**Background**
An integrator that equips semiconductor lines needs a cleanroom mobile manipulator: a self-driving base with a six-axis collaborative arm that carries substrate cassettes between racks and machines. People work in the same aisles. The integrator wants base and arm from one maker, who can repair either down to a single joint. It will order 100 a year.

**Goals**
- Carry at least three cassettes per trip. Each is 148 × 168 mm in plan and 306 mm high, and weighs 4 kg loaded, later up to 6 kg. Its handle is a strip in the lid, 30 mm wide and 6 mm thick, with a 30 mm opening on each side.
- Serve ports 900 mm above the floor, 1,050 mm from the arm's shoulder to the tool axis, measured level. Ports leave 120 mm free above a cassette.
- Set a cassette down within 1 mm, though the base may stop 10 mm off.
- Payload 12 kg at the tool flange, gripper included.
- Drive at 1 m/s and cross floor steps of 4 mm.
- Work six hours per charge on 48 V.

**Constraints**
- Footprint at most 1,150 × 660 mm; turn on the spot in a 1,300 mm aisle; at most 260 kg.
- ISO 14644-1 class 5 air, flowing from ceiling to floor.
- Tool flange to ISO 9409-1-50-4-M6.
- The dock's two contacts stand 78 and 108 mm above the floor.
- Detect people on all sides. Keep hold of the cassette when power fails. The arm must be movable without power (ISO 10218-1).
- Never tip, even when the stretched arm stops hard.
- The maker is a sheet-metal and machining shop. Injection moulds are allowed only for parts needed at least 200 times a year. Fitters have hand tools and an arbor press.

## Design

**Where four cassettes and an arm find room**

The arm needs the middle of the body, for stability and for reach to both ends. If the cassettes stood on the same deck, their tops would come to about 1,130 mm, above the shoulder axis at 955 mm, in the way of the upper arm. So I sink them. A ledge at each end, 415 mm above the floor, holds two side by side. Their tops then lie at 773 mm, level with the 770 mm deck, and they stay inside the body's outline. That makes four places.

The body is 1,030 × 640 mm, and the bumper adds 8 mm all round. With the drive wheels at mid-length, the rounded corners sweep a circle of 1,162 mm.

**Six wheels that all bear**

Castors at the corners and drive wheels in the middle suit turning on the spot. On a rigid frame, though, a front castor on a 4 mm step lifts the drive wheel by 4 × 380/780, about 2 mm, and drive is lost. Sprung drive wheels would follow the floor, but their springs would push the body up just when the arm tips it. I use a rocker on each side: drive wheel 225 mm behind the pivot, front castor 175 mm ahead. I estimate 645 N on each pivot. The wheel gets 175/400 of that, or 280 N, and with about 70 N from its own weight, the motor and the arm it presses with 350 N. Two degrees of droop let the wheel drop 225 × sin 2° = 8 mm, and more as the body settles. The pivots lie well forward because the body pitches about them.

Each wheel has a 400 W gearmotor rated at 24 N m. At 75 mm radius that is 320 N. With a friction of 0.5 the tyre slips at 175 N, so grip sets the limit. At 150 rpm the Ø150 wheel runs at 1.18 m/s.

**Reach and the six joints**

Over a 900 mm port, with the cassette lifted 40 mm, the wrist axis stands 485 mm above the shoulder. Links of 500 and 450 mm would reach √(950² − 485²) + 106 = 923 mm, which is too short. I take 636 and 558 mm, and reach 1,197 mm.

The 120 mm headroom rules out a gripper straight under the flange, since the wrist alone is taller than that. A cranked 10 mm aluminium beam puts the hooks 325 mm off the flange. The wrist stays in front of the port, and only about 45 mm of gripper stands above the lid. The price is leverage: stretched level, the hooks are 636 + 558 + 106 + 325 = 1,625 mm from the shoulder. I allow 7 kg there.

| Joint | Gravity load with 7 kg, estimated | Motor × ratio × 0.7 | Reducer, rated / peak |
|---|---|---|---|
| J2 | 280 N m | 3.7 × 120 → 311 N m | 281 / 459 N m |
| J3 | 130 N m | 2 × 100 → 140 N m | 140 / 204 N m |
| J4 | 40 N m | 0.75 × 100 → 52 N m | 51 / 70 N m |

J1 turns about the vertical and mainly accelerates the arm; it shares J2's module. J5 and J6 have shorter levers than J4 and share its module. Three sizes thus serve six joints. Each has a hollow strain-wave reducer with a crossed-roller output bearing, a frameless motor, a power-off brake and an encoder on both motor and output. J2's brake holds 3.8 × 120 = 456 N m. Every brake has a hand lever, which a finger reaches through a plugged opening in the joint's cover.

The upper arm is a Ø110 × 3 aluminium tube. At its bored ends, 2.7 mm thick, 459 N m gives about 19 MPa, and some 58 beside the pins' slots, against about 95 in fatigue, so it is sized for stiffness. Under the arm, two 40 × 40 × 2 steel tubes 170 mm apart take the same moment as 2.7 kN each. Over a 520 mm span that is 350 N m and 96 MPa, against 235 at yield. Fatigue at the arm pad's welds is still to be worked out.

**Holding the handle**

Four hooks with V-shaped necks close on both edges of the handle, and their heads reach 5.5 mm under it. The cassette hangs on them instead of relying on friction. A 200 N actuator pulls a slotted wedge with a ratio of 1.5, so each finger gets 150 N less friction, about 140 N. The actuator's brake keeps the grip without power.

A wrist camera finds the port, so the base's stopping error drops out. On the robot, the nest guides have 4 mm lead-ins and leave 1 mm on each side.

**Making a hundred**

- Chassis: laser-cut and bent S235, 3 to 8 mm, welded and powder-coated. The cabinet frame is sawn square tube.
- Skin: 1.5 mm sheet steel above. The lower skirts are vacuum-formed ABS with at least 1.5° draft.
- Joint housings and elbow: sand-cast A356 round one core, with 2 mm of stock on the seats. Milling them from solid would waste most of the block.
- Output flanges, end shields and motor cans: turned 6061. Rotor shafts: 42CrMo4 with ground seats.
- Caps: the large and small ones reach 200 and 300 a year and are injection-moulded. The medium one, at 100, is sintered nylon. So are the trims under all caps, which hold the openings to the brake levers. The plug for these is alike in all six joints, 600 a year, and is moulded in TPU.

Reducers, motors, brakes, encoders, battery, scanners, computers, castors and ball guide are bought.

**Safety, air and wiring**

One scanner would leave blind sides when the robot turns. Two 270° scanners at opposite corners see all round through a waist slot, and a switching edge surrounds the base. The fan blows down through the floor plate, with the room's air. The charging bars stay dead until a coded switch reads the dock's tag.

Arm power and data run from board to board through the hollow shafts. Gripper and camera leads run in an outside conduit, locked at both ends and in its four holders, so that it slides nowhere. It limits J1 to −260° to +70° and J6 to ±180°.

**Order of work**

Weld the chassis, hang the rockers, wire the open base and close it with the top plate. Then come arm controller, cabinet frame, battery, skirts, scanners, shells and deck. Each joint is built on a bench. The output flange's dowel is pressed in there, over an anvil, so no press force crosses the reducer's rollers. Eight radial screws under a spring band join each seam, so one joint can be changed alone. The battery lifts out to the rear once the rear shell is drawn off.

**Check against the brief**

- Cassettes: met, four against three.
- Reach: met, 1,197 mm against 1,050, except in a 30° sector to one side that the conduit closes. The base must turn for it.
- Headroom: met, 45 mm plus the lift of 40 is 85 of the 120 mm.
- Placing within 1 mm: to be tested, once the errors of camera, joints and bending are added up.
- Payload: to be tested. Stretched level with 12 kg at the flange, J2 needs 12 × 9.81 × 1.3 = 153 N m for the load and about 130 for the arm. That makes 283, just over its reducer's rated 281, though far below the peak. Long holds at full stretch need a thermal test, and a time limit in the controller or a larger reducer. With 6 kg on the hooks it needs about 265 N m, and with 7 kg 280, so the arm must be weighed and the sums redone.
- Speed: met, 1.18 m/s against 1.
- Steps of 4 mm: to be tested with a run-up; missed from a standstill on a smooth floor. Two front castors with 385 N each need about 385 N of push in all, and the tyres grip with 350 N. A base that has stopped against a step must therefore back off and take a run. At 0.3 m/s it brings 233 × 0.3² / 2 = 10 J, and lifting even half its weight by 4 mm takes 233 × 9.81 / 2 × 0.004 = 4.6 J. The buyer has yet to say whether a run will do; if not, the castors must be larger.
- Six hours: 525 W × 6 h = 3,150 Wh, against nine tenths of 3,580 Wh, or 3,220 Wh. On paper that leaves 2%, too little to call it met; to be tested over a full six hours. An aged battery will fall short, so capacity must grow or the load drop.
- Footprint and turning: met for the base, 1,046 × 656 of 1,150 × 660 mm, and 1,162 of 1,300 mm. For driving, the arm must be folded so that the conduit's bow beside the wrist stays inside that outline too.
- Mass: met by estimate, 233 kg; to be weighed. That leaves 27.
- Air class: to be tested. Castors and conduit are the likely sources of particles.
- Tool flange and dock heights: met, four M6 on a 50 mm circle, and bars at 78 and 108 mm.
- Detection all round and grip without power: met in layout, by two 270° scans and the actuator's brake; to be proved on the first robot.
- Moving the arm without power: met in layout; the force on the levers and the hold of the plugs are to be tested. Under a closed cover the cap would have to come off first, and someone pinned can't wait for that. Each joint's cover therefore has an opening of 24 × 18 mm in its side, between the lever and the drive board above it, with a yellow plug that comes out by hand. A finger 20 mm wide and 16 mm thick passes. The lever's end lies 80 − 50 = 30 mm inside the large cover and about 10 mm inside the others, and at least 20 mm are free between lever and board. The link must still be supported.
- Tipping: I estimate that the body holds 570 N m both to the front and sideways, against 459 for J2's hardest stop. At 580 mm wide it would hold only 500 sideways, a margin of 9%. The 60 mm more in body and track add 233 × 9.81 × 0.03 = 69 N m and make it 24%. To be tested. With the arm raised it is missed on paper, because its stop then pushes sideways on the shoulder too, 955 mm up, with at least 459 / 1.625 = 282 N. That adds 270 N m and makes 729, so wheels would lift. J2's stopping torque, its brake's included, must come down before release.
- Moulds: met, each moulded part is needed at least 200 times a year.
- Fitters' tools: not shown. The clinch nuts of the chassis rails and of the shells' aprons now go in after welding, where an arbor press hardly reaches; they must go in before.

One more weakness: the arm's end stops are in software only. The joints need hard stops too, since one freed by hand can overrun and tear its wires.

design.py (build123d, millimetres) builds the pieces and their assembly, and ends with product, the parts list, where each made piece names the folder of its shop programs. Its other words: bodies: what moves as one, the first standing still; joins: how the copies of a body hold; joints: a tree, each at 0 in the pose drawn; stops: copies that meet at the end of a range; loops: pins that close a linkage; couples: gears, screws, belts and cables; rolls: how it runs on the floor; cables: drawn only; order: each copy with the way it comes from, and how far; show: about six seconds of the product at work; along: threaded on before the wire is fixed; yearly: how many are made in a year; spec: the ratings, loads, sizes and flows of such a product; drives: what moves each axis; tools: tool points with their payload. Part 1 of 6:

FILE: design.py
"""Cleanroom mobile manipulator: differential-drive base, cabinet with two cassette nests, six-axis arm, offset gripper.
x runs across the robot, y to its rear, z up."""

import math
from collections import defaultdict, namedtuple
from contextlib import contextmanager
from functools import cache
from types import SimpleNamespace

from build123d import *


# ---------------------------------------------------------------- body
WIDTH, LENGTH, CORNER = 640, 1030, 90
BUMPER_Z, SKIRT_Z, SHELF_Z, BASE_Z, LEDGE_Z, DECK_Z = 25, 60, 172, 220, 415, 770
SIDE, NOSE = WIDTH / 2, LENGTH / 2
CHEEK_Y, CHEEK_X, RECESS_Y, RECESS_X, SEAM_Y = 385, 222, 310, 190, 258
SHEET, DECK_T = 1.5, 4
WALL_TOP = DECK_Z - DECK_T
SHELL_TOP = WALL_TOP - 0.5  # the shells slide out under the deck
APRON_SCREW_X, APRON_SCREW_Z = 130, 243
PULL_Y, PULL_Z, PULL_W, PULL_H, PULL_WALL, DOOR_DEPTH = 140, 685, 105, 128, 2, 20
STOP_Y, STOP_Z, STOP_CUP, STOP_DEPTH = 325, 687, 64, 14
SCREEN_Y, SCREEN_W, SCREEN_L, SCREEN_H = -200, 204, 126, 32
LAMP_AT, CABLE_PLATE_AT, CONDUIT_AT, ARM_CABLE_AT = (-178, -208), (180, -200), (173, -210), (205, -178)
ARM_PLATE, ARM_PLATE_T, ARM_PLATE_BOLT = 210, 20, 85

# ---------------------------------------------------------------- skirts
SKIRT_T, SKIRT_DRAFT, SKIRT_EDGE, SLOT_DEPTH, SLOT_TOP = 2.5, 1.5, 10, 78, 212  # the slot is as deep as the scanners' centres, which gives each its 270 degrees
PANEL_FROM, PANEL_TO = -115, 165
PORT_TOP, PORT_HALF_TOP, PORT_HALF_FOOT = 134, 152, 195
PORT_Y, PORT_T, BAR_L, BAR_H, BAR_T, BAR_Z = 506, 12, 136, 24, 6, (78, 108)
DOCK_AT, DOCK_W, DOCK_H, DOCK_T, DOCK_PITCH = (-82, 73), 25, 50, 13, 22  # a coded switch reads the dock's tag through the panel
SCANNER_AT, SCANNER_Z, SCANNER_CUT = (242, -437), 132, 62
KEYS_Y, KEYS_Z, KEYS_L, KEYS_H, KEYS_DEPTH, KEYS_PITCH = 257, 126, 116, 36, 16, 36
POST_ROW, PANEL_POST_Y, SKIRT_POST_D, DRIVER_HOLE = 288, 120, 12, 11  # each skirt screw is reached, and comes out, through a hole above it
FRONT_POSTS = [(s * x, y) for s in (-1, 1) for x, y in ((130, -478), (298, -350), (POST_ROW, -270))]
REAR_POSTS = [(s * x, y) for s in (-1, 1) for x, y in ((130, 478), (POST_ROW, 182))]
END_LIGHT_Y, SIDE_LIGHTS = NOSE - 38, ((284, -180), (300, (PANEL_FROM + PANEL_TO) / 2), (284, 255))

# ---------------------------------------------------------------- chassis and running gear
FLOOR_Z, FLOOR_T, FLOOR_INSET, TOP_T = 30, 5, 6, 6
FLOOR_TOP, RAIL_TOP = FLOOR_Z + FLOOR_T, BASE_Z - TOP_T
RAIL_X, RAIL_Y, RAIL_T, RAIL_FLANGE = 162, 430, 4, 36
RAIL_FACE = RAIL_X + RAIL_T
RAIL_SCREWS = [(186, y) for y in (-385, -130, 130, 385)]
WHEEL_D, WHEEL_W, WHEEL_X, HUB_D, AXLE_D, HUB_DISH = 150, 44, 248, 130, 20, 12
AXLE_Z = WHEEL_D / 2
# Each swing arm is a rocker, with the drive wheel behind its pivot and a castor ahead. All six wheels bear, and no spring lifts the body: a drive wheel presses with
# about 350 N, and follows a dip of 11 mm. The body pitches about the pivots, so they lie well forward: with the cassette in hand it holds about 570 N m to the front
# and as much sideways, against 280 of the stretched arm with its full load on the hooks, and 459 of the hardest stop that J2 can make
SWING_X, SWING_T, PIVOT_Y, TAIL_Y, DROOP, BUMP = 228, 12, -225, 100, 2, 2.5
SWING_MID = SWING_X + SWING_T / 2
PIVOT_D, BUSH_D, SLEEVE_D, SLEEVE_L, END_PLAY = 16, 18, 28, 44, 0.2
BLOCK_BAR, BLOCK_H, BLOCK_T, BLOCK_WEB, BLOCK_SCREW, BLOCK_PIN = 50, 34, 16, 8, 16, 15  # the pivot block is a clevis in one piece
TAIL_TOP, TONGUE_TOP, BUMP_POST_D = 100, 116, 20
CASTOR_X, FRONT_CASTOR_Y, REAR_CASTOR_Y, CASTOR_H, CASTOR_D, CASTOR_TRAIL, BRIDGE_T = 245, -400, 380, 100, 75, 22, 8
BRACKET_T, BRACKET_LEG, BRACKET_BACK, BRACKET_FLANGE = 5, (-40, -6), 65, 112  # a scanner hangs from the top plate; sizes from its axis
CARRIER_T, CARRIER_FROM, SIDE_BUMPER, SIDE_ANGLE, ANGLE_W = 3, 295, 292, 288, 15  # what stands behind the switching edge; lengths from the wheels' axle
CASTOR_BOLTS = [(x, y) for x in (-30, 30) for y in (-22, 22)]
TRAY_Z, TRAY_T = FLOOR_TOP + 10, 3
TRAY_POSTS = [(x, y) for x in (-116, 116) for y in (-412, -240)]
STRAP_Y, STRAP_W, STRAP_T = -40, 20, 2
FAN_Y, FAN_H = 100, 38
# The battery hangs through the top plate, and lifts out to the rear once the rear shell is drawn off
PACK_Y, PACK_W, PACK_L, PACK_DROP, PACK_TOP, PACK_FLANGE = 295, 240, 240, 175, 120, 4
MAIN_X, MAIN_Y, MAIN_D, CLIP_EAR = -211, -162, 12, 14  # the battery's cable lies on the top plate, round the arm controller
CLIPS = [(MAIN_X, 163, 0), (-145, MAIN_Y, -90)]
PACK_BOLTS, PACK_PLUG = [(x, s * (PACK_L / 2 + 9)) for x in (-90, 90) for s in (-1, 1)], (0, -90, PACK_TOP + 4)

# ---------------------------------------------------------------- cabinet frame
TUBE, TUBE_WALL, POST_X, CROSS_Y, PAD_T, SILL_T = 40, 2, 280, 85, 10, 6
POST_Y = SEAM_Y - TUBE / 2
POST_FOOT, POST_TOP = BASE_Z + SILL_T, WALL_TOP - PAD_T
RAIL_Z, MID_RAIL_Z, BOARD_SHELF_T = POST_TOP - TUBE / 2, 550, 2
SHELL_SCREW_Z, MAGNET_Z = (320, 660), 270
SILL_BOLTS, SILL_PIN = (-195, -40, 40, 195), 110

# Bought electrics, each with two ears: width, length, height, and where the copies stand
UNITS = {
    "Wheel drive": (36, 120, 100, [(-104, -150), (104, -150)]),
    "Navigation computer": (62, 120, 120, [(-42, -150)]),
    "Converter": (62, 120, 60, [(42, -150)]),
    "Safety controller": (68, 110, 110, [(-66, -335)]),
    "Contactor": (40, 44, 58, [(-4, -370), (40, -370), (84, -370)]),
    "Fuse block": (110, 44, 40, [(45, -285)]),
    "Precharge unit": (20, 44, 40, [(113, -285)]),
}
CABINET_UNITS = {"Arm controller": (400, 270, 180, [(0, 0)])}
SHELF_UNITS = {"Vision computer": (200, 170, 66, [(-85, 60)]), "Network switch": (90, 110, 36, [(125, 90)]), "Terminal block": (160, 44, 42, [(-60, -120)]),
               "Safety relay": (24, 60, 50, [(-170, -120)])}
EAR, WIDE_UNIT, EAR_INSET = 8, 300, 30

# ---------------------------------------------------------------- nest and cassette
PLINTH_W, PLINTH_L, NEST_Y, MOUNT_H, PLINTH_T = 334, 178, -410, 40, 2
NEST_W, NEST_L, NEST_T, PLACE_X, PAD_X, RUBBER_T = 368, 200, 8, 83, 32, 2
NEST_Z = LEDGE_Z + MOUNT_H + PLINTH_T
GROMMET_D = 12
MOUNTS = [(x, y) for x in (-140, 140) for y in (-62, 62)]
GUIDE_L, GUIDE_W, GUIDE_H, BACK_W, BACK_H, GUIDE_SCREW = 112, 16, 24, 12, 46, 40
CASSETTE_W, CASSETTE_L, CASSETTE_H, CASSETTE_LID, HANDLE_W, GRIP_SLOT = 148, 168, 306, 6, 30, 30
SLOTS, SLOT_PITCH, SLOT_FIRST = 40, 6.5, 16
CASSETTE_Z = NEST_Z + NEST_T + RUBBER_T

# ---------------------------------------------------------------- arm
SHOULDER_H, UPPER_ARM, FOREARM, FLANGE_DROP = 165, 636, 558, 113
POSE = (-5.5, 25.5, -139, 8)  # J1, J2 and J3 from upright, and J6
FOOT_D, FOOT_RIM, FOOT_PCD, FOOT_GLAND_Z, FOOT_GLAND_R, FOOT_GLAND_TURN = 190, 14, 170, 33, 82, 15
UPPER_TUBE, FORE_TUBE, PLUG_L = (110, 3), (85, 2.5), 35
TUBE_SKIM, LINK_PIN, UPPER_PIN, FORE_PIN = 0.3, (4, 10), (10, 0), (29, 180)  # the ends are faced and bored true; a cross pin's distance from the end and its angle
PIN_FLOAT = 0.5  # a cross pin's room each way along its tube
ROOT_L, COLLAR_L, CONE_L, SLEEVE_LONG = 100, 24, 55, 78
ELBOW_BEND = 56
BAND_GRIP = 0.25  # a band is drawn as rolled, tighter than its seat, and springs off for the screws under it
SEAM_GAP, BAND_T, BAND_ARC, CAP_WALL, BOARD_T, FIT, SCREWS, OUTPUT_SCREWS = 1, 0.8, 359, 2.5, 1.6, 0.04, 8, 12
MILLED_FIT, BORED_FIT, BEARING_GRIP, WAVE_H = 0.1, 0.03, 0.01, 0.8  # play in a milled bore, and in a bored one; the front bearing's M7 seat; the rear bearing floats on a wave spring, which is solid after 0.3
PIN_ANGLE, PIN_PLAY, PILOT_FIT, SEAL_W = 180, 0.05, 0.02, 4  # where the pins stand that clock seams and stack; the end shield's pilot in the reducer
DOWEL_GRIP = 0.01  # an output flange is reamed so much under its m6 dowel
CLAMP_T, CLAMP_NIP, CLAMP_RIM = 2.5, 0.1, 5.5  # the front bearing's outer ring stands a little proud of the end shield, and a ring clamps it
SNAP_T, SNAP_W, SNAP_SEAT, SNAP_LAND = 1.2, 1.75, 0.4, 3  # a snap ring holds its inner ring: thickness, width, the groove's depth, and the seat's length below the bearing
OUTPUT_PILOT, SHIELD_PILOT, CORD, CORD_GROOVE = 4.5, 5, 1.5, (2, 1.15)  # an O-ring at each end of a reducer is squeezed by 23%, and fills 77% of its groove
SINK_W, SINK_T, SINK_R, SINK_ANGLES, PAD_GAP, PAD_FREE = 20, 12, 42.5, (84, 156), 1.5, 2  # heat bars lead from the large boards' bridges into the motor can
LEVER_ANGLE, LEVER_W, LEVER_T = 235, 10, 3  # a brake's hand release points to the low side of the mouth
LEVER_PORT, PLUG_RIM, PLUG_DEPTH, PLUG_GRIP = (24, 18), 2, 6, 0.03  # a finger reaches the lever through this opening in the trim; the plug is larger by its grip on each side
HEAD_T, RING_H, RING_HUB, RING_SCREW_Z, READ_GAP, MID_POST = 3, 5, 3, 2.8, 0.5, 6  # the encoder's read head lies between its two rings
CONDUIT_D, CONDUIT_BORE, HOLDER_OUT, TRIM_LIP, MOULD_DRAFT = 25, 26, 22, 2.5, 0.6
TOOL_PCD, TOOL_SPIGOT, TOOL_RECESS, TOOL_DEPTH, TOOL_PIN = 50, 63, 31.5, 6.2, 6  # ISO 9409-1-50-4-M6
POD_X, POD_W, POD_TOP, POD_FOOT, POD_SCREW_Z = -97, 60, -10, -112, (-22, -41)

# What the rotor carries: the two larger joints share one set
HEAVY = SimpleNamespace(name="Large", bearing=(25, 37, 7), bearing_no="6805", ring=28.8, shaft_bore=18, tube=(16, 1.5), shaft_seal=(24, 32), nose_seal=(22, 28), brake=(70, 15),
                        brake_pcd=60, brake_screw=(3, 18), post_pcd=78, post=22, head=60, rings=(53, 35), board=(100, 16), lead_notch=(22, 33, 4), plugs=41, clamp_pcd=48, lever=50)
LIGHT = SimpleNamespace(name="Small", bearing=(20, 32, 7), bearing_no="6804", ring=23.8, shaft_bore=15, tube=(14, 1), shaft_seal=(19, 27), nose_seal=(17, 23), brake=(45, 12),
                        brake_pcd=38, brake_screw=(2.5, 14), post_pcd=53, post=18, head=46, rings=(43, 30), board=(70, 14), lead_notch=(12, 21.5, 3), plugs=29, clamp_pcd=39, lever=36)
MOTOR_PLUG, BRAKE_PLUG, ENCODER_PLUG = 120, 207, 268  # where these plugs stand under a drive board
# The bus plugs lie flat on top of the board. Their wires rise through its middle and through a notch on the branch's side, and bend over to these headings
WIRE_D, BOARD_NOTCH, POWER_RUN, SIGNAL_RUN, TUBE_HEADINGS, BRANCH_HEADINGS = 2.6, (14, 9), 17, 12, (232, 45), (204, 125)


def joint_size(**sizes):
    """A joint module along z, from its branch's axis: output below, cap above, branch to +x. Adds the stations of its stack."""
    s = SimpleNamespace(**sizes)
    s.r, s.band = s.od / 2, s.face - s.od / 2 - 1
    s.seam, s.bore = -s.end - SEAM_GAP, s.gear + MILLED_FIT
    s.out = -s.end + 3
    s.ring0 = s.out + s.nose
    s.ring1 = s.ring0 + s.ring
    s.seat = s.ring1 + 2 * s.plate
    s.ledge1 = s.seat + s.ledge
    s.shield_top = s.ring1 + s.plate + 2
    s.front = s.shield_top + CLAMP_NIP - s.kit.bearing[2]
    s.stator0 = s.seat + 3
    s.stator1 = s.stator0 + s.stator[1]
    s.rear = s.stator1 + 3
    s.back = s.rear + s.kit.bearing[2] + 3
    s.head = s.back + s.kit.post
    s.board = s.head + HEAD_T + MID_POST
    s.nose_end = s.out + OUTPUT_PILOT + 1
    s.hub_from, s.hub_to = s.nose_end + 0.5 + SEAL_W, s.front - SNAP_LAND - 1 - SEAL_W
    s.post_top = s.board + BOARD_T + s.upper_post
    return s


# slant, trim: heights of the two cuts at the far side and at the branch. Gear, motor and screws
# seam_fit: the spigot's play, which the radial screws must draw shut before they clamp; for the wrist's small screws the socket is bored H7
LARGE = joint_size(name="Large", od=160, branch=157, blend=20, end=84, face=96, top=98, wall=5, slant=(21, 82), trim=(60, 85), spigot=136, seam_fit=MILLED_FIT, rim=10,
                   gear=142, gear_pcd=132, out_d=110, out_pcd=98, out_bore=84, nose=14, ring=28, plate=5, ledge=14, disc=7, screw=5, lengths=(50, 16, 20),
                   pins=(12, 24), stator=(104, 40), rotor=(62, 36), can=112, upper_post=20, cap_screw=8, kit=HEAVY, ratio=121, holding=3.8, o_rings=(81, 112))
MEDIUM = joint_size(name="Medium", od=120, branch=110, blend=15, end=63, face=72, top=78, wall=4.5, slant=(22, 61), trim=(61, 64), spigot=98, seam_fit=MILLED_FIT, rim=7.5,
                    gear=110, gear_pcd=102, out_d=85, out_pcd=74, out_bore=64, nose=12, ring=22, plate=4, ledge=12, disc=6, screw=4, lengths=(40, 14, 12),
                    pins=(10, 20), stator=(85, 30), rotor=(52, 34), can=91, upper_post=10, cap_screw=8, kit=HEAVY, ratio=101, holding=2, o_rings=(61, 87))
SMALL = joint_size(name="Small", od=90, branch=88, blend=12, end=50, face=55, top=64, wall=4, slant=(3, 47), trim=(54, 55), spigot=74, seam_fit=BORED_FIT, rim=6.5,
                   gear=80, gear_pcd=74, out_d=60, out_pcd=53, out_bore=46, nose=9, ring=18, plate=3, ledge=8, disc=5, screw=3, lengths=(30, 10, 12),
                   pins=(8, 16), stator=(60, 22), rotor=(36, 26), can=66, upper_post=6, cap_screw=6, kit=LIGHT, ratio=101, holding=0.7, o_rings=(43, 62))
CAST_STOCK = 2
FOOT_H = SHOULDER_H + LARGE.seam
ELBOW_FACE = ELBOW_BEND + MEDIUM.band
MODULE_H = FLANGE_DROP + SMALL.seam
UPPER_TUBE_L = UPPER_ARM - LARGE.face - ROOT_L - MEDIUM.face - COLLAR_L
FORE_TUBE_L = FOREARM - ELBOW_FACE - CONE_L - SMALL.face - SLEEVE_LONG

# ---------------------------------------------------------------- gripper, from the tool flange's face
BEAM_T, BEAM_W, BEAM_L, CRANK_FROM, CRANK_TO, CRANK_DROP = 10, 64, 400, 135, 245, 46
CHEEK_FROM, CHEEK_TO, CHEEK_FOOT, CHEEK_T = 136, 255, -70, 3
CHEEK_WINDOW = [(151, -34, 2), (151, -60, 2), (221, -60, 1), (221, -56, 1)]
GRIP_X, HOOK_PITCH, FINGER_Y, FINGER_W, FINGER_T = 325, 54, 30, 26, 8
HOOK_D, HOOK_HEAD, HOOK_L = 9, 22, 15
VEE_Z, VEE_GRIP, VEE_FLANK = 6.5, 5.5, 20  # a hook's neck is a V that wedges on both edges of the handle: its middle, the radius where it bears, its flanks
CASE_FROM, CASE_TO, CASE_FOOT, JAW_OPEN, OVER_TRAVEL = 32, 122, -70, 10, 2
# The actuator under the flange pulls a slotted wedge, which closes two short fingers on ball carriages over the hooks. 200 N give each finger 140; that puts 2.5 N m
# on a carriage that bears 13, and 7 kg on the hooks 1.5 N m of 25
WEDGE_RATIO, WEDGE_Z, WEDGE_T, WEDGE_WALL, ROLLER_D, ROLLER_H, ROLLER_PLAY, ROLLER_X, CENTRE_ROLLER_X = 1.5, -65, 5, 5, 12, 9, 0.1, 307, 258
ROD_Z, ROD_PLATE, ROD_PITCH = -47, 10, 40
SLIDE_X, SLIDE_L, SLIDE_W, SLIDE_T, SLIDE_H, CARRIAGE_W, CARRIAGE_L = 367, 120, 12, 8, 13, 27, 34.7  # size 12 miniature ball guide
CARRIAGE_THREAD, FINGER_SINK = 3.5, 0.7  # the standard carriage is tapped M3 so deep; the heads of its screws lie below the finger's face
FINGER_Z = -CRANK_DROP - BEAM_T - SLIDE_H - FINGER_T
JAW_TOUCH = FINGER_Y - HANDLE_W / 2 - VEE_GRIP
JAW_SHUT = JAW_TOUCH + OVER_TRAVEL
PULL, PUSH = WEDGE_RATIO * JAW_SHUT, WEDGE_RATIO * JAW_OPEN
MOUTH_Z, MOUTH_BEND, MOUTH_L = 34, 20, 24  # the conduit's elbow on the beam
CASE_SCREWS = [(x, y) for x in (58, 104) for y in (-20, 20)]
READER_Y, READER_SCREWS, GUARD_Y, EAR_AT, EYE_X, EYE_Y = -74, (-14, 14), -100, (0, 68), 388, 48

# ================================================================ features that many pieces share
X, Y, Z = Vector(1, 0, 0), Vector(0, 1, 0), Vector(0, 0, 1)
UPWARD = (Align.CENTER, Align.CENTER, Align.MIN)
PITCH = {2.5: 0.45, 3: 0.5, 4: 0.7, 5: 0.8, 6: 1, 8: 1.25, 10: 1.5, 12: 1, 16: 1.5}
FINE_PITCH = {8: 1}
CLEAR = {2.5: 2.9, 3: 3.4, 4: 4.5, 5: 5.5, 6: 6.6, 8: 9, 10: 11}
CLINCH, RIVET_NUT = {4: (5.4, 7.9, 2), 5: (6.4, 8.7, 2), 6: (8.7, 11, 4)}, {4: (6, 10), 5: (7, 12)}  # hole, body and height; hole and length
Bore = namedtuple("Bore", "at along d depth kind sink", defaults=("plain", 0))


def clear(m, points, along, depth):
    return [Bore(Vector(p), along, CLEAR[m], depth) for p in points]


def sunk(m, points, along, depth, below=0):
    """Clearance holes with a countersink for ISO 10642; the head lies so far below the face."""
    return [Bore(Vector(p), along, CLEAR[m], depth, "plain", round(2.24 * m + 2 * below, 2)) for p in points]


def tapped(m, points, along, depth, kind="tap"):
    """Tapped through, also with a "fine" pitch, or "blind" with that depth of thread."""
    return [Bore(Vector(p), along, m, depth, kind) for p in points]


def clinched(m, points, along, depth):
    """Holes for self-clinching nuts, from the face that the nut lies on."""
    return [Bore(Vector(p), along, CLINCH[m][0], depth) for p in points]


def riveted(m, points, along):
    """Holes in a tube's wall for rivet nuts with a countersunk head."""
    return [Bore(Vector(p), along, RIVET_NUT[m][0], TUBE_WALL + 1, "plain", RIVET_NUT[m][0] + 1.5) for p in points]


def reamed(d, points, along, depth, kind="ream"):
    """Reamed through, or a blind "dowel" hole."""
    return [Bore(Vector(p), along, d, depth, kind) for p in points]


def level(points, z):
    return [(x, y, z) for x, y in points]


def polar(r, angle, z=0):
    return Vector(r * math.cos(math.radians(angle)), r * math.sin(math.radians(angle)), z)


def circle_of(pcd, count, z, first=0):
    return [polar(pcd / 2, first + 360 * k / count, z) for k in range(count)]


def corners(x, y):
    return [(a * x, b * y) for a in (-1, 1) for b in (-1, 1)]


def drill(holes):
    """Cuts these holes from the part that is being built; threads are plain, at the major diameter."""
    alike = defaultdict(list)
    for h in holes:
        alike[h[2:]].append(Plane(h.at, z_dir=h.along))
    for (d, depth, kind, sink), planes in alike.items():
        with Locations(*planes):
            Cylinder(d / 2, depth, align=UPWARD, mode=Mode.SUBTRACT)
            if kind == "blind":
                Cylinder((d - PITCH[d]) / 2, depth + 2 * PITCH[d], align=UPWARD, mode=Mode.SUBTRACT)
            if sink:
                Cone(sink / 2, d / 2, (sink - d) / 2, align=UPWARD, mode=Mode.SUBTRACT)


def sketch(points, plane=Plane.XY):
    """A closed outline. A third number rounds that corner, or chamfers it if it is negative."""
    with BuildSketch(plane) as s:
        Polygon(*[p[:2] for p in points], align=None)
        for u, v, size in (p for p in points if len(p) > 2 and p[2]):
            corner = s.vertices().sort_by_distance((u, v, 0))[0]
            fillet(corner, size) if size > 0 else chamfer(corner, -size)
    return s.sketch


def turned(profile, mode=Mode.ADD):
    """Revolves an outline of (radius, z) about z."""
    revolve(sketch(profile, Plane.XZ), Axis.Z, mode=mode)


def prism(points, axis, start, end, mode=Mode.ADD):
    """An outline extruded along x (its points are y, z), y (x, z) or z (x, y)."""
    plane = Plane.YZ.offset(start) if axis == X else Plane.XZ.offset(-start) if axis == Y else Plane.XY.offset(start)
    extrude(sketch(points, plane), end - start, dir=axis, mode=mode)


def rect(u0, u1, v0, v1, r=0):
    return [(u0, v0, r), (u1, v0, r), (u1, v1, r), (u0, v1, r)]


def block(x0, x1, y0, y1, z0, z1, r=0, mode=Mode.ADD):
    prism(rect(x0, x1, y0, y1, r), Z, z0, z1, mode)


def rod(d, start, along, length, mode=Mode.ADD):
    with Locations(Plane(start, z_dir=along)):
        Cylinder(d / 2, length, align=UPWARD, mode=mode)


def folded(line, t, r):
    """The section of a bent sheet that lies to the left of this line; a third number gives a bend its own inner radius."""
    points = [Vector(*p[:2]) for p in line]
    left = [Z.cross(b - a).normalized() for a, b in zip(points, points[1:])]
    near, far = [], []
    for k, p in enumerate(points):
        a, b = left[max(k - 1, 0)], left[min(k, len(left) - 1)]
        q, turn, inner = p + (a + b) * (t / (1 + a.dot(b))), a.cross(b).Z, line[k][2] if len(line[k]) > 2 else r
        radii = (0, 0) if abs(turn) < 1e-9 else (inner + t, inner) if turn > 0 else (inner, inner + t)
        near.append((p.X, p.Y, radii[0]))
        far.append((q.X, q.Y, radii[1]))
    return near + far[::-1]


def pan(w, l, h, t):
    """A sheet on z = 0 with four edges folded up."""
    prism(folded([(-w / 2, h), (-w / 2, 0), (w / 2, 0), (w / 2, h)], t, t), Y, -l / 2 + 2 * t, l / 2 - 2 * t)
    prism(folded([(-l / 2, h), (-l / 2, 0), (l / 2, 0), (l / 2, h)], t, t), X, -w / 2 + 2 * t, w / 2 - 2 * t)


def ring_part(outer, inner, z0, z1):
    with BuildPart() as p:
        turned(rect(inner / 2, outer / 2, z0, z1))
    return p.part


def turned_part(profile, holes=()):
    with BuildPart() as p:
        turned(profile)
        drill(holes)
    return p.part


def plate_part(outline, z, t, holes=(), windows=(), rounds=()):
    """A flat plate with windows (outlines), round openings (x, y, d) and holes."""
    with BuildPart() as p:
        prism(outline, Z, z, z + t)
        for window in windows:
            prism(window, Z, z, z + t, Mode.SUBTRACT)
        for x, y, d in rounds:
            rod(d, (x, y, z), Z, t, Mode.SUBTRACT)
        drill(holes)
    return p.part


def unit_screws(w, l):
    """One screw in each ear; a wide unit has two, near its sides, where a driver reaches them from the doors."""
    return corners(w / 2 - EAR_INSET, l / 2 + EAR) if w > WIDE_UNIT else [(0, s * (l / 2 + EAR)) for s in (-1, 1)]


def ear_points(units):
    return [(x + u, y + v) for w, l, h, spots in units.values() for x, y in spots for u, v in unit_screws(w, l)]


# ================================================================ chassis
BLOCK_GAP = SLEEVE_L + END_PLAY
BLOCK_BOLTS, BLOCK_PINS = corners((BLOCK_GAP + BLOCK_T) / 2, BLOCK_SCREW), [(s * BLOCK_PIN, s * BLOCK_SCREW) for s in (-1, 1)]
CASTORS = [(s * CASTOR_X, y) for s in (-1, 1) for y in (FRONT_CASTOR_Y, REAR_CASTOR_Y)]
CARRIER_X = SIDE - FLOOR_INSET
SIDE_ANGLE_BOLTS = [(CARRIER_X - 9.5, y) for y in (-275, -110, 110, 275)]
PANEL_Y = (PANEL_FROM + PANEL_TO) / 2
PANEL_POSTS = [(x, PANEL_Y + y) for x, y in corners(POST_ROW, PANEL_POST_Y)]
SKIRT_POSTS = FRONT_POSTS + REAR_POSTS + PANEL_POSTS
PORT_SCREWS = [(x, -PORT_Y + PORT_T / 2) for x in (-160, 160)]
FAN_SCREWS = [(s * 52.5, FAN_Y + s * 52.5) for s in (-1, 1)]  # 120 mm fan, holes 105 apart
FLOOR_HOLES = (sunk(5, level(SKIRT_POSTS + PORT_SCREWS, FLOOR_Z), Z, FLOOR_T) + tapped(5, [(0, STRAP_Y, FLOOR_TOP)], -Z, FLOOR_T)
               + tapped(4, level(TRAY_POSTS + FAN_SCREWS + [(s * x, y) for s in (-1, 1) for x, y in SIDE_ANGLE_BOLTS], FLOOR_TOP), -Z, FLOOR_T))


def grille(y):
    """Slots too narrow for a finger, over the fan's bore."""
    halves = [(v, round(math.sqrt(56 ** 2 - (abs(v) + 3.5) ** 2))) for v in range(-48, 49, 12)]
    return [rect(-w, w, y + v - 3.5, y + v + 3.5, 2.5) for v, w in halves]


def make_floor_plate():
    x, y, r, bay, gap = CARRIER_X, NOSE - FLOOR_INSET, CORNER - FLOOR_INSET, RAIL_FACE, WHEEL_D / 2 + 5
    half = [(x, -y, r), (x, -gap, 3), (bay, -gap, 5), (bay, gap, 5), (x, gap, 3), (x, y, r)]
    swivels = [(a, b, 126) for a, b in CASTORS]
    return plate_part(half + [(-a, -b, c) for a, b, c in half], FLOOR_Z, FLOOR_T, FLOOR_HOLES, grille(FAN_Y), swivels)


STRAP_SCREW = clear(5, [(0, STRAP_Y, FLOOR_Z - STRAP_T)], Z, STRAP_T)


def make_earthing_strap():
    """It trails on the floor and drains static charge."""
    with BuildPart() as p:
        line = [(STRAP_Y - 10, FLOOR_Z - STRAP_T), (STRAP_Y + 14, FLOOR_Z - STRAP_T), (STRAP_Y + 54, 0), (STRAP_Y + 74, 0)]
        prism(folded(line, STRAP_T, 10), X, -STRAP_W / 2, STRAP_W / 2)
        drill(STRAP_SCREW)
    return p.part


RAIL_HOLES = clinched(6, level(RAIL_SCREWS, RAIL_TOP - RAIL_T), Z, RAIL_T)
RAIL_PORT_Y, RAIL_PORT_Z, SCANNER_WELL = 290, 150, 2 * SCANNER_CUT + 2


def make_chassis_rail():
    with BuildPart() as p:
        prism(folded([(RAIL_X + RAIL_FLANGE, RAIL_TOP), (RAIL_X, RAIL_TOP), (RAIL_X, FLOOR_TOP)], RAIL_T, 5), Y, -RAIL_Y, RAIL_Y)
        prism(rect(-44, 44, 0, 125, 12), X, RAIL_X, RAIL_FACE, Mode.SUBTRACT)  # the wheel motor passes
        for y in (-RAIL_PORT_Y, RAIL_PORT_Y):
            prism(rect(y - 45, y + 45, RAIL_PORT_Z - 30, RAIL_PORT_Z + 30, 20), X, RAIL_X, RAIL_FACE, Mode.SUBTRACT)
        rod(SCANNER_WELL, (*SCANNER_AT, RAIL_TOP), -Z, RAIL_T, Mode.SUBTRACT)  # the scanner lifts past
        drill(RAIL_HOLES)
    return p.part


STRUTS, STRUT_D, STRUT_L = [(s * 105, 115) for s in (-1, 1)], 12, PORT_Y - PORT_T - RAIL_Y
STRUT_SCREWS = clear(5, level(STRUTS, 0), Z, RAIL_T)


def make_chassis_web():
    return plate_part(rect(-RAIL_X, RAIL_X, FLOOR_TOP, RAIL_TOP - 12), 0, RAIL_T, STRUT_SCREWS, [rect(-80, 80, 65, 170, 20)])


BRIDGE_TOP = CASTOR_H + BRIDGE_T
BRIDGE_HOLES = tapped(8, level(CASTOR_BOLTS, BRIDGE_TOP), -Z, BRIDGE_T)


def make_castor_bridge():
    with BuildPart() as p:
        prism(folded([(76, FLOOR_TOP), (76, BRIDGE_TOP), (-76, BRIDGE_TOP), (-76, FLOOR_TOP)], BRIDGE_T, 12), X, RAIL_FACE - CASTOR_X, 50)
        drill(BRIDGE_HOLES)
    return p.part


PIVOT_PAD_Z, PIVOT_PAD_X = AXLE_Z + BLOCK_H, (186, 276)
PIVOT_PAD_TOP = PIVOT_PAD_Z + BRIDGE_T
PIVOT_PAD_SCREWS = clear(6, [(SWING_MID + x, y, PIVOT_PAD_TOP) for x, y in BLOCK_BOLTS], -Z, BRIDGE_T)
PIVOT_PAD_HOLES = PIVOT_PAD_SCREWS + reamed(6 + PIN_PLAY, [(SWING_MID + x, y, PIVOT_PAD_TOP) for x, y in BLOCK_PINS], -Z, BRIDGE_T)


def make_pivot_pad():
    """The pivot block hangs under it, and presses up against it; two dowels set the wheel's toe."""
    return plate_part(rect(*PIVOT_PAD_X, -26, 26, 3), PIVOT_PAD_Z, BRIDGE_T, PIVOT_PAD_HOLES)


def make_pivot_gusset():
    """Lies in x, z: it leads the pivot's load into the rail and the floor plate."""
    (x0, x1), top = PIVOT_PAD_X, RAIL_TOP - 10
    outline = [(RAIL_FACE, FLOOR_TOP), (x0, FLOOR_TOP), (x0, PIVOT_PAD_TOP), (x1, PIVOT_PAD_TOP), (x1, PIVOT_PAD_TOP + 7, 3), (RAIL_X + RAIL_FLANGE, top, 10), (RAIL_FACE, top)]
    return plate_part(outline, -BRIDGE_T / 2, BRIDGE_T)


def make_bumper_rail():
    """It stands on the floor plate's edge, behind the switching edge."""
    x, y, r = CARRIER_X, NOSE - FLOOR_INSET, CORNER - FLOOR_INSET - CARRIER_T
    with BuildPart() as p:
        prism(folded([(-x, -CARRIER_FROM), (-x, -y), (x, -y), (x, -CARRIER_FROM)], CARRIER_T, r), Z, FLOOR_TOP, SKIRT_Z)
    return p.part


SIDE_ANGLE_SCREWS = clear(4, level(SIDE_ANGLE_BOLTS, FLOOR_TOP + CARRIER_T), -Z, CARRIER_T)


def make_bumper_angle():
    """It carries the switching edge past the wheel bay, and comes off with it for a change of wheel."""
    x, t = CARRIER_X, CARRIER_T
    with BuildPart() as p:
        prism([(x, FLOOR_TOP), (x, SKIRT_Z), (x - t, SKIRT_Z), (x - t, FLOOR_TOP + t), (x - ANGLE_W, FLOOR_TOP + t), (x - ANGLE_W, FLOOR_TOP)], Y, -SIDE_ANGLE, SIDE_ANGLE)
        drill(SIDE_ANGLE_SCREWS)
    return p.part


CLIP_SCREWS = clear(4, [(CLIP_EAR, 0, 2)], -Z, 2)
ANGLE_FOOT = [(x, -NOSE + 24) for x in (-90, 90)]
TOP_SCREWS = sunk(6, [(s * x, y, BASE_Z) for s in (-1, 1) for x, y in RAIL_SCREWS], -Z, TOP_T)
BUMP_SCREWS = sunk(6, [(s * SWING_MID, TAIL_Y, BASE_Z) for s in (-1, 1)], -Z, TOP_T)
BRACKET_BOLTS = [(-30, 84), (6, 84), (-12, 104)]
TOP_HOLES = (TOP_SCREWS + BUMP_SCREWS + tapped(5, [(s * (SCANNER_AT[0] + x), s * (SCANNER_AT[1] + y), BASE_Z) for s in (-1, 1) for x, y in BRACKET_BOLTS], -Z, TOP_T)
             + tapped(6, [(s * POST_X, y, BASE_Z) for s in (-1, 1) for y in SILL_BOLTS], -Z, TOP_T)
             + reamed(8, [(s * POST_X, s * SILL_PIN, BASE_Z) for s in (-1, 1)], -Z, TOP_T)
             + tapped(4, level([(x, s * y) for s in (-1, 1) for x, y in ANGLE_FOOT] + ear_points(CABINET_UNITS), BASE_Z), -Z, TOP_T)
             + tapped(6, [(x, PACK_Y + y, BASE_Z) for x, y in PACK_BOLTS], -Z, TOP_T) + tapped(4, [polar(CLIP_EAR, turn, BASE_Z) + Vector(x, y) for x, y, turn in CLIPS], -Z, TOP_T))


def make_top_plate():
    """The electrics and the fan lift out through its openings, once the arm controller is slid out by a door; the third is the battery's.
    Each scanner lifts out through a well in the corner, once the shell is drawn off."""
    windows = [rect(-124, 124, -410, -60, 10), rect(-64, 64, FAN_Y - 62, FAN_Y + 62, 6), rect(-PACK_W / 2 - 2, PACK_W / 2 + 2, PACK_Y - PACK_L / 2 - 2, PACK_Y + PACK_L / 2 + 2, 6)]
    (x, y), (left, right) = SCANNER_AT, BRACKET_LEG
    windows += [rect(s * (x + left - 2), s * (x + right + 2), s * y, s * (y + BRACKET_BACK + BRACKET_T + 1), 2) for s in (-1, 1)]
    rounds = [(s * x, s * y, SCANNER_WELL) for s in (-1, 1)] + [(*post, DRIVER_HOLE) for post in SKIRT_POSTS]
    return plate_part(rect(1 - SIDE, SIDE - 1, 1 - NOSE, NOSE - 1, CORNER - 1), RAIL_TOP, TOP_T, TOP_HOLES, windows, rounds)


# ================================================================ running gear
GEAR_PILOT, GEAR_BOLTS = 50, circle_of(68, 4, 0, 45)
SWING_HOLES = reamed(24, [(PIVOT_Y, 0, SWING_T)], -Z, SWING_T)
SHOE_W, SHOE_L, SHOE_FORK, FORK_PLAY = 84, 68, 22, 0.3


def make_swing_arm():
    """Lies in y, z about the wheel's axle. The tongue ahead of the pivot reaches over the castor, and the lobe under the tail is the droop stop."""
    lobe, lean = 16, math.radians(DROOP)
    low = (FLOOR_TOP + lobe - AXLE_Z + (TAIL_Y - PIVOT_Y) * math.sin(lean)) / math.cos(lean)
    top, shoe, high, tip, heel = TAIL_TOP - AXLE_Z, BRIDGE_TOP - AXLE_Z, TONGUE_TOP - AXLE_Z, FRONT_CASTOR_Y - 25, FRONT_CASTOR_Y + SHOE_L / 2
    with BuildPart() as p:
        prism([(tip, shoe), (heel + 1, shoe), (heel + 1, 20, 5), (PIVOT_Y - 20, -22, 40), (-80, -22, 30), (-36, -44, 30), (36, -44, 30), (70, -22, 10), (TAIL_Y, -22), (TAIL_Y, low),
               (TAIL_Y + lobe, low), (TAIL_Y + lobe, top, 3), (74, top, 20), (36, 44, 30), (-36, 44, 30), (-80, 22, 30), (PIVOT_Y - 40, 22, 30), (heel + 10, high, 40), (tip, high, 6)],
              Z, 0, SWING_T)
        rod(2 * lobe, (TAIL_Y, low, 0), Z, SWING_T)
        rod(GEAR_PILOT + 0.2, (0, 0, 0), Z, SWING_T, Mode.SUBTRACT)
        drill(clear(6, GEAR_BOLTS, Z, SWING_T) + SWING_HOLES)
    return p.part


def make_castor_shoe():
    """Its fork straddles the swing arm behind the tongue's root, with 4 mm fillet welds above and below on both sides. The other side's is turned over"""
    side, heel, end = SHOE_W / 2, SHOE_L / 2, SHOE_L / 2 + SHOE_FORK
    inner, outer = (SWING_MID - CASTOR_X + s * (SWING_T / 2 + FORK_PLAY) for s in (-1, 1))
    outline = [(-side, -heel, 6), (side, -heel, 6), (side, end, 6), (outer, end), (outer, heel, 1), (inner, heel, 1), (inner, end), (-side, end, 6)]
    return plate_part(outline, CASTOR_H, BRIDGE_T, BRIDGE_HOLES)


PIVOT_SLEEVE = [(BUSH_D / 2, -SLEEVE_L / 2, -0.5), (SLEEVE_D / 2, -SLEEVE_L / 2, -0.5), (SLEEVE_D / 2, -SWING_T / 2), (12.025, -SWING_T / 2),
                (12.025, SLEEVE_L / 2, -0.5), (BUSH_D / 2, SLEEVE_L / 2, -0.5)]
PIN_GRIP = BLOCK_GAP + 2 * BLOCK_T
PIVOT_PIN = [(0, 4), (11, 4, -0.5), (11, 0), (PIVOT_D / 2 - FIT / 2, 0), (PIVOT_D / 2 - FIT / 2, -PIN_GRIP - 5, -1), (0, -PIN_GRIP - 5)]
PIN_GROOVE = (12, -PIN_GRIP - 1.55, -PIN_GRIP - 0.2)  # for DIN 6799 12
BLOCK_BORE, BLOCK_DOWELS = reamed(PIVOT_D, [(PIN_GRIP / 2, 0, 0)], -X, PIN_GRIP), reamed(6, level(BLOCK_PINS, BLOCK_H), -Z, BLOCK_WEB)
BLOCK_HOLES = tapped(6, level(BLOCK_BOLTS, BLOCK_H), -Z, 14, "blind") + BLOCK_DOWELS
BUMP_POST_L = round(RAIL_TOP - AXLE_Z - (TAIL_Y - PIVOT_Y + BUMP_POST_D / 2 - 1) * math.tan(math.radians(BUMP)) - (TAIL_TOP - AXLE_Z) / math.cos(math.radians(BUMP)), 1)
BUMP_POST = [(0, 0), (BUMP_POST_D / 2, 0, -0.5), (BUMP_POST_D / 2, BUMP_POST_L, -1), (0, BUMP_POST_L)]
BUMP_HOLES = tapped(6, [(0, 0, 0)], Z, 14, "blind")
WHEEL_HUB = [(AXLE_D / 2, 0, -0.5), (HUB_D / 2, 0, -1), (HUB_D / 2, WHEEL_W, -1), (55, WHEEL_W, -1), (55, WHEEL_W - HUB_DISH, 2), (AXLE_D / 2, WHEEL_W - HUB_DISH, -0.5)]
KEY, KEYWAY_TO = 6, 12.8  # DIN 6885


def make_pivot_sleeve():
    return turned_part(PIVOT_SLEEVE)


def make_pivot_bush():
    return ring_part(BUSH_D, PIVOT_D + 0.02, 0, 15)


def make_pivot_pin():
    with BuildPart() as p:
        turned(PIVOT_PIN)
        turned(rect(PIN_GROOVE[0] / 2, PIVOT_D, *PIN_GROOVE[1:]), Mode.SUBTRACT)
    return p.part


def make_e_clip():
    with BuildPart() as p:
        turned(rect(6, 11.5, 0, 1.3))
        block(0, 12, -5.1, 5.1, 0, 1.3, mode=Mode.SUBTRACT)
    return p.part


def make_pivot_block():
    """Both cheeks are reamed in one pass, and the gap between them sets the sleeve's end play."""
    with BuildPart() as p:
        block(-PIN_GRIP / 2, PIN_GRIP / 2, -BLOCK_BAR / 2, BLOCK_BAR / 2, BLOCK_H - BLOCK_BAR, BLOCK_H)
        block(-BLOCK_GAP / 2, BLOCK_GAP / 2, -BLOCK_BAR, BLOCK_BAR, -BLOCK_BAR, BLOCK_H - BLOCK_WEB, mode=Mode.SUBTRACT)
        drill(BLOCK_BORE + BLOCK_HOLES)
    return p.part


def make_bump_post():
    return turned_part(BUMP_POST, BUMP_HOLES)


def make_wheel_hub():
    with BuildPart() as p:
        turned(WHEEL_HUB)
        block(0, KEYWAY_TO, -KEY / 2, KEY / 2, 0, WHEEL_W - HUB_DISH, mode=Mode.SUBTRACT)
    return p.part


def make_tyre():
    return turned_part([(HUB_D / 2, 1), (WHEEL_D / 2, 1, 4), (WHEEL_D / 2, WHEEL_W - 1, 4), (HUB_D / 2, WHEEL_W - 1)])


GEARMOTOR_HOLES = tapped(6, GEAR_BOLTS, -Z, 12)
AXLE_SHOULDER = WHEEL_X - SWING_X
AXLE_END = AXLE_SHOULDER + WHEEL_W - HUB_DISH - 0.5
AXLE_HOLES = tapped(6, [(0, 0, AXLE_END)], -Z, 16)


def make_wheel_gearmotor():
    """The flange is z = 0: planetary gear, servo motor, brake and encoder lie behind it."""
    with BuildPart() as p:
        turned([(0, -60), (40, -60, -2), (40, 0, -1), (GEAR_PILOT / 2, 0), (GEAR_PILOT / 2, 6, -0.5), (12.55, 6), (12.55, -10), (17.1, -10), (17.1, -30), (0, -30)])
        block(-30, 30, -30, 30, -186, -60, 7)
        drill(GEARMOTOR_HOLES)
    return p.part


def make_wheel_axle():
    with BuildPart() as p:
        turned([(0, -29.9), (17, -29.9), (17, -10.1), (12.5, -10.1), (12.5, AXLE_SHOULDER), (AXLE_D / 2 - 0.01, AXLE_SHOULDER), (AXLE_D / 2 - 0.01, AXLE_END, -0.5), (0, AXLE_END)])
        block(6.5, 11, 0.01 - KEY / 2, KEY / 2 - 0.01, AXLE_SHOULDER + 3, AXLE_SHOULDER + 28, mode=Mode.SUBTRACT)
        drill(AXLE_HOLES)
    return p.part


def make_wheel_key():
    with BuildPart() as p:
        block(6.5, 6.5 + KEY, -KEY / 2, KEY / 2, 3, 28)
    return p.part


def make_wheel_washer():
    return ring_part(28, 6.6, 0, 3)


CASTOR_PLATE = CASTOR_H - 4
CASTOR_SCREWS = clear(8, level(CASTOR_BOLTS, CASTOR_PLATE), Z, CASTOR_H - CASTOR_PLATE)


def make_castor_plate():
    with BuildPart() as p:
        block(-40, 40, -32, 32, CASTOR_PLATE, CASTOR_H, 8)
        turned([(0, CASTOR_PLATE), (12, CASTOR_PLATE), (12, 87), (18, 87), (18, 83), (0, 83)])
        drill(CASTOR_SCREWS)
    return p.part


def make_castor_fork():
    hub = CASTOR_D / 2
    with BuildPart() as p:
        turned([(0, 80), (24, 80), (24, CASTOR_PLATE - 0.1, -2), (12.05, CASTOR_PLATE - 0.1), (12.05, 87.1), (18.05, 87.1), (18.05, 82.9), (0, 82.9)])
        for x in (-17.2, 14.2):
            prism([(-15, 81), (CASTOR_TRAIL - 10, hub - 11, 6), (CASTOR_TRAIL + 14, hub - 11, 6), (15, 81)], X, x, x + 3)
        rod(10, (-17.2, CASTOR_TRAIL, hub), X, 34.4)
    return p.part


def make_castor_wheel():
    return turned_part([(5.05, -14), (CASTOR_D / 2, -14, 4), (CASTOR_D / 2, 14, 4), (5.05, 14)])


# ================================================================ skirts, bumper, scanners, charging port
def skirt_form(inset=0, start=SKIRT_Z, end=SLOT_TOP):
    """The stepped body that both skirts are cut from: wall, shelf and the slot's back wall. The walls have draft"""
    lean = math.tan(math.radians(SKIRT_DRAFT))
    shelf, out = SHELF_Z - inset, (SKIRT_Z - start) * lean - inset
    with BuildPart() as p:
        extrude(sketch(rect(-SIDE - out, SIDE + out, -NOSE - out, NOSE + out, CORNER + out), Plane.XY.offset(start)), shelf - start, taper=SKIRT_DRAFT)
        fillet(p.edges().group_by(Axis.Z)[-1], SKIRT_EDGE - inset)
        x, y = SIDE - SLOT_DEPTH - inset, NOSE - SLOT_DEPTH - inset
        extrude(sketch(rect(-x, x, -y, y, 24 - inset), Plane.XY.offset(shelf)), end - shelf, taper=2 * SKIRT_DRAFT)
        fillet([e for e in p.edges() if abs(e.center().Z - shelf) < 0.01 and abs(e.center().X) < x + 1 and abs(e.center().Y) < y + 1], 4 + inset)
    return p.part


def skirt_holes(posts, end):
    """For the screws, and for the leads of three light bars."""
    x, y = SIDE_LIGHTS[1 + end]
    return clear(5, level(posts, SHELF_Z), -Z, SKIRT_T) + clear(4, level([(-x, y), (x, y), (0, end * END_LIGHT_Y)], SHELF_Z), -Z, SKIRT_T)

def skirt(y0, y1, scanner, holes):
    add(skirt_form())
    add(skirt_form(SKIRT_T, SKIRT_Z - 1, SLOT_TOP + 1), mode=Mode.SUBTRACT)
    block(-WIDTH, WIDTH, y0, y1, 0, BASE_Z, mode=Mode.INTERSECT)
    rod(2 * SCANNER_CUT, (*scanner, SHELF_Z - 6), Z, 50, Mode.SUBTRACT)
    drill(holes)


PORT = [(-PORT_HALF_FOOT - 7, SKIRT_Z - 12, 4), (PORT_HALF_FOOT + 7, SKIRT_Z - 12, 4), (PORT_HALF_TOP, PORT_TOP, 12), (-PORT_HALF_TOP, PORT_TOP, 12)]
KEYS_WINDOW = rect(KEYS_Y - KEYS_L / 2, KEYS_Y + KEYS_L / 2, KEYS_Z - KEYS_H / 2, KEYS_Z + KEYS_H / 2, 14)


def make_front_skirt():
    with BuildPart() as p:
        skirt(-LENGTH, PANEL_FROM, SCANNER_AT, skirt_holes(FRONT_POSTS, -1))
        prism(PORT, Y, -NOSE - 1, -NOSE + 10, Mode.SUBTRACT)
    return p.part


def make_rear_skirt():
    with BuildPart() as p:
        skirt(PANEL_TO, LENGTH, (-SCANNER_AT[0], -SCANNER_AT[1]), skirt_holes(REAR_POSTS, 1))
        prism(KEYS_WINDOW, X, SIDE - 10, SIDE + 1, Mode.SUBTRACT)
    return p.part


def make_wheel_cover():
    """Its back wall keeps fingers from the bump stop."""
    half, back = (PANEL_TO - PANEL_FROM) / 2 - 0.5, SWING_MID + 18 + SKIRT_T
    with BuildPart() as p:
        prism(folded([(SIDE - 1, SKIRT_Z), (SIDE - 1, SHELF_Z), (back, SHELF_Z, SKIRT_T), (back, SLOT_TOP)], SKIRT_T, SKIRT_EDGE - SKIRT_T), Y, -half, half)
        drill(clear(5, [(POST_ROW, s * PANEL_POST_Y, SHELF_Z) for s in (-1, 1)], -Z, SKIRT_T))
        drill(clear(4, [(SIDE_LIGHTS[1][0], 0, SHELF_Z)], -Z, SKIRT_T))
    return p.part


POST_L = SHELF_Z - SKIRT_T - FLOOR_TOP
SKIRT_POST_HOLES = tapped(5, [(0, 0, 0)], Z, 12, "blind") + tapped(5, [(0, 0, POST_L)], -Z, 12, "blind")


def make_skirt_post():
    return turned_part(rect(0, SKIRT_POST_D / 2, 0, POST_L), SKIRT_POST_HOLES)


def switching_edge(y0, y1, lip):
    """A length of the profile that runs all round the base; where it has a lip, that lies under the floor plate."""
    def band(out, z0, z1, mode=Mode.ADD):
        block(-SIDE - out, SIDE + out, -NOSE - out, NOSE + out, z0, z1, CORNER + out, mode)
    with BuildPart() as p:
        band(8, BUMPER_Z, SKIRT_Z - 0.5)
        fillet(p.edges().group_by(Axis.Z)[-1] + p.edges().group_by(Axis.Z)[0], 7)
        band(-FLOOR_INSET, FLOOR_Z, SKIRT_Z, Mode.SUBTRACT)
        band(-FLOOR_INSET - lip, BUMPER_Z, FLOOR_Z, Mode.SUBTRACT)
        block(-WIDTH if lip else 0, WIDTH, y0, y1, 0, SKIRT_Z, mode=Mode.INTERSECT)
    return p.part


def make_bumper():
    return switching_edge(-LENGTH, -SIDE_BUMPER, 10)


def make_side_bumper():
    return switching_edge(-SIDE_BUMPER, SIDE_BUMPER, 0)


def light_bar(length):
    with BuildPart() as p:
        prism([(-7, 0), (7, 0), (7, 8, 5), (-7, 8, 5)], X, -length / 2, length / 2)
    return p.part


BAR_SCREW_X = 50
PORT_PLATE = [(-PORT_HALF_FOOT - 4, FLOOR_TOP), (PORT_HALF_FOOT + 4, FLOOR_TOP), (PORT_HALF_FOOT + 4, SKIRT_Z + 6), (PORT_HALF_TOP, PORT_TOP + 4, 12),
              (-PORT_HALF_TOP, PORT_TOP + 4, 12), (-PORT_HALF_FOOT - 4, SKIRT_Z + 6)]
SLEEVE_HOLE, SLEEVE_FLANGE, LUG_T, LUG_L, WASHER_T = 10, 3, 1, 22, 1.2
PORT_BAR_HOLES = [Bore(Vector(s * BAR_SCREW_X, z, PORT_T), -Z, SLEEVE_HOLE, PORT_T) for s in (-1, 1) for z in BAR_Z]
CONTACT_SLEEVE = [(CLEAR[5] / 2, -SLEEVE_FLANGE), (8, -SLEEVE_FLANGE, -0.3), (8, 0), (SLEEVE_HOLE / 2 - 0.05, 0), (SLEEVE_HOLE / 2 - 0.05, PORT_T, -0.3), (CLEAR[5] / 2, PORT_T)]
PORT_STRUT, STRUT_HOLES = rect(0, STRUT_D / 2, 0, STRUT_L), tapped(5, [(0, 0, 0)], Z, 12, "blind")
PORT_FOOT_HOLES = tapped(5, [(x, FLOOR_TOP, PORT_T / 2) for x, y in PORT_SCREWS], Y, 14, "blind")
DOCK_BOLTS = [(DOCK_AT[0], DOCK_AT[1] + s * DOCK_PITCH / 2) for s in (-1, 1)]
DOCK_SCREWS = clear(3, level(DOCK_BOLTS, -DOCK_T), Z, DOCK_T)
PORT_HOLES = PORT_BAR_HOLES + PORT_FOOT_HOLES + tapped(3, level(DOCK_BOLTS, 0), Z, 8, "blind")
BAR_HOLES = tapped(5, [(s * BAR_SCREW_X, 0, BAR_T) for s in (-1, 1)], -Z, BAR_T)


def make_charging_panel():
    return plate_part(PORT_PLATE, 0, PORT_T, PORT_HOLES)


def make_dock_switch():
    """Behind the panel"""
    x, y = DOCK_AT
    return plate_part(rect(x - DOCK_W / 2, x + DOCK_W / 2, y - DOCK_H / 2, y + DOCK_H / 2, 3), -DOCK_T, DOCK_T, DOCK_SCREWS)


def make_charging_bar():
    return plate_part(rect(-BAR_L / 2, BAR_L / 2, -BAR_H / 2, BAR_H / 2, 3), 0, BAR_T, BAR_HOLES)


def make_contact_sleeve():
    """It carries the screw's force and the current from lug to bar, so that neither passes through the panel"""
    return turned_part(CONTACT_SLEEVE)


def make_ring_lug():
    """Its barrel points to +x"""
    with BuildPart() as p:
        turned(rect(2.65, 5.5, 0, LUG_T))
        block(4, 12, -3, 3, 0, LUG_T)
        rod(6, (10, 0, 3), X, LUG_L - 10)
    return p.part


def make_spring_washer():
    """As drawn down"""
    return ring_part(11, 5.3, 0, WASHER_T)


def make_port_strut():
    """It takes the dock's push from the panel to the chassis"""
    return turned_part(PORT_STRUT, STRUT_HOLES)


SCANNER_BOLTS = circle_of(64, 3, 0)
SCANNER_HOLES = tapped(5, SCANNER_BOLTS, Z, 10)
SCANNER_SCREWS = sunk(5, [b + Z * (SCANNER_Z - BRACKET_T) for b in SCANNER_BOLTS], Z, BRACKET_T)
BRACKET_SCREWS = clear(5, level(BRACKET_BOLTS, BASE_Z + BRACKET_T), -Z, BRACKET_T)


def make_scanner_bracket():
    """Its leg stands in the scanner's blind quarter, and its flange lies on the top plate, where shims level the scan. Inside"""
    (left, right), z, back, end = BRACKET_LEG, SCANNER_Z - BRACKET_T, BRACKET_BACK, BRACKET_FLANGE
    with BuildPart() as p:
        prism(folded([(-38, z), (back, z), (back, BASE_Z), (end, BASE_Z)], BRACKET_T, BRACKET_T), X, -SCANNER_CUT, SCANNER_CUT)
        prism([(left, -38, 16), (42, -38, 16), (42, 20, 16), (right, back - 15, 5), (right, back + 11, 5), (16, back + 11, 4), (16, end, 6), (left, end, 6)], Z, 0, DECK_Z, Mode.INTERSECT)
        drill(SCANNER_SCREWS + BRACKET_SCREWS)
    return p.part
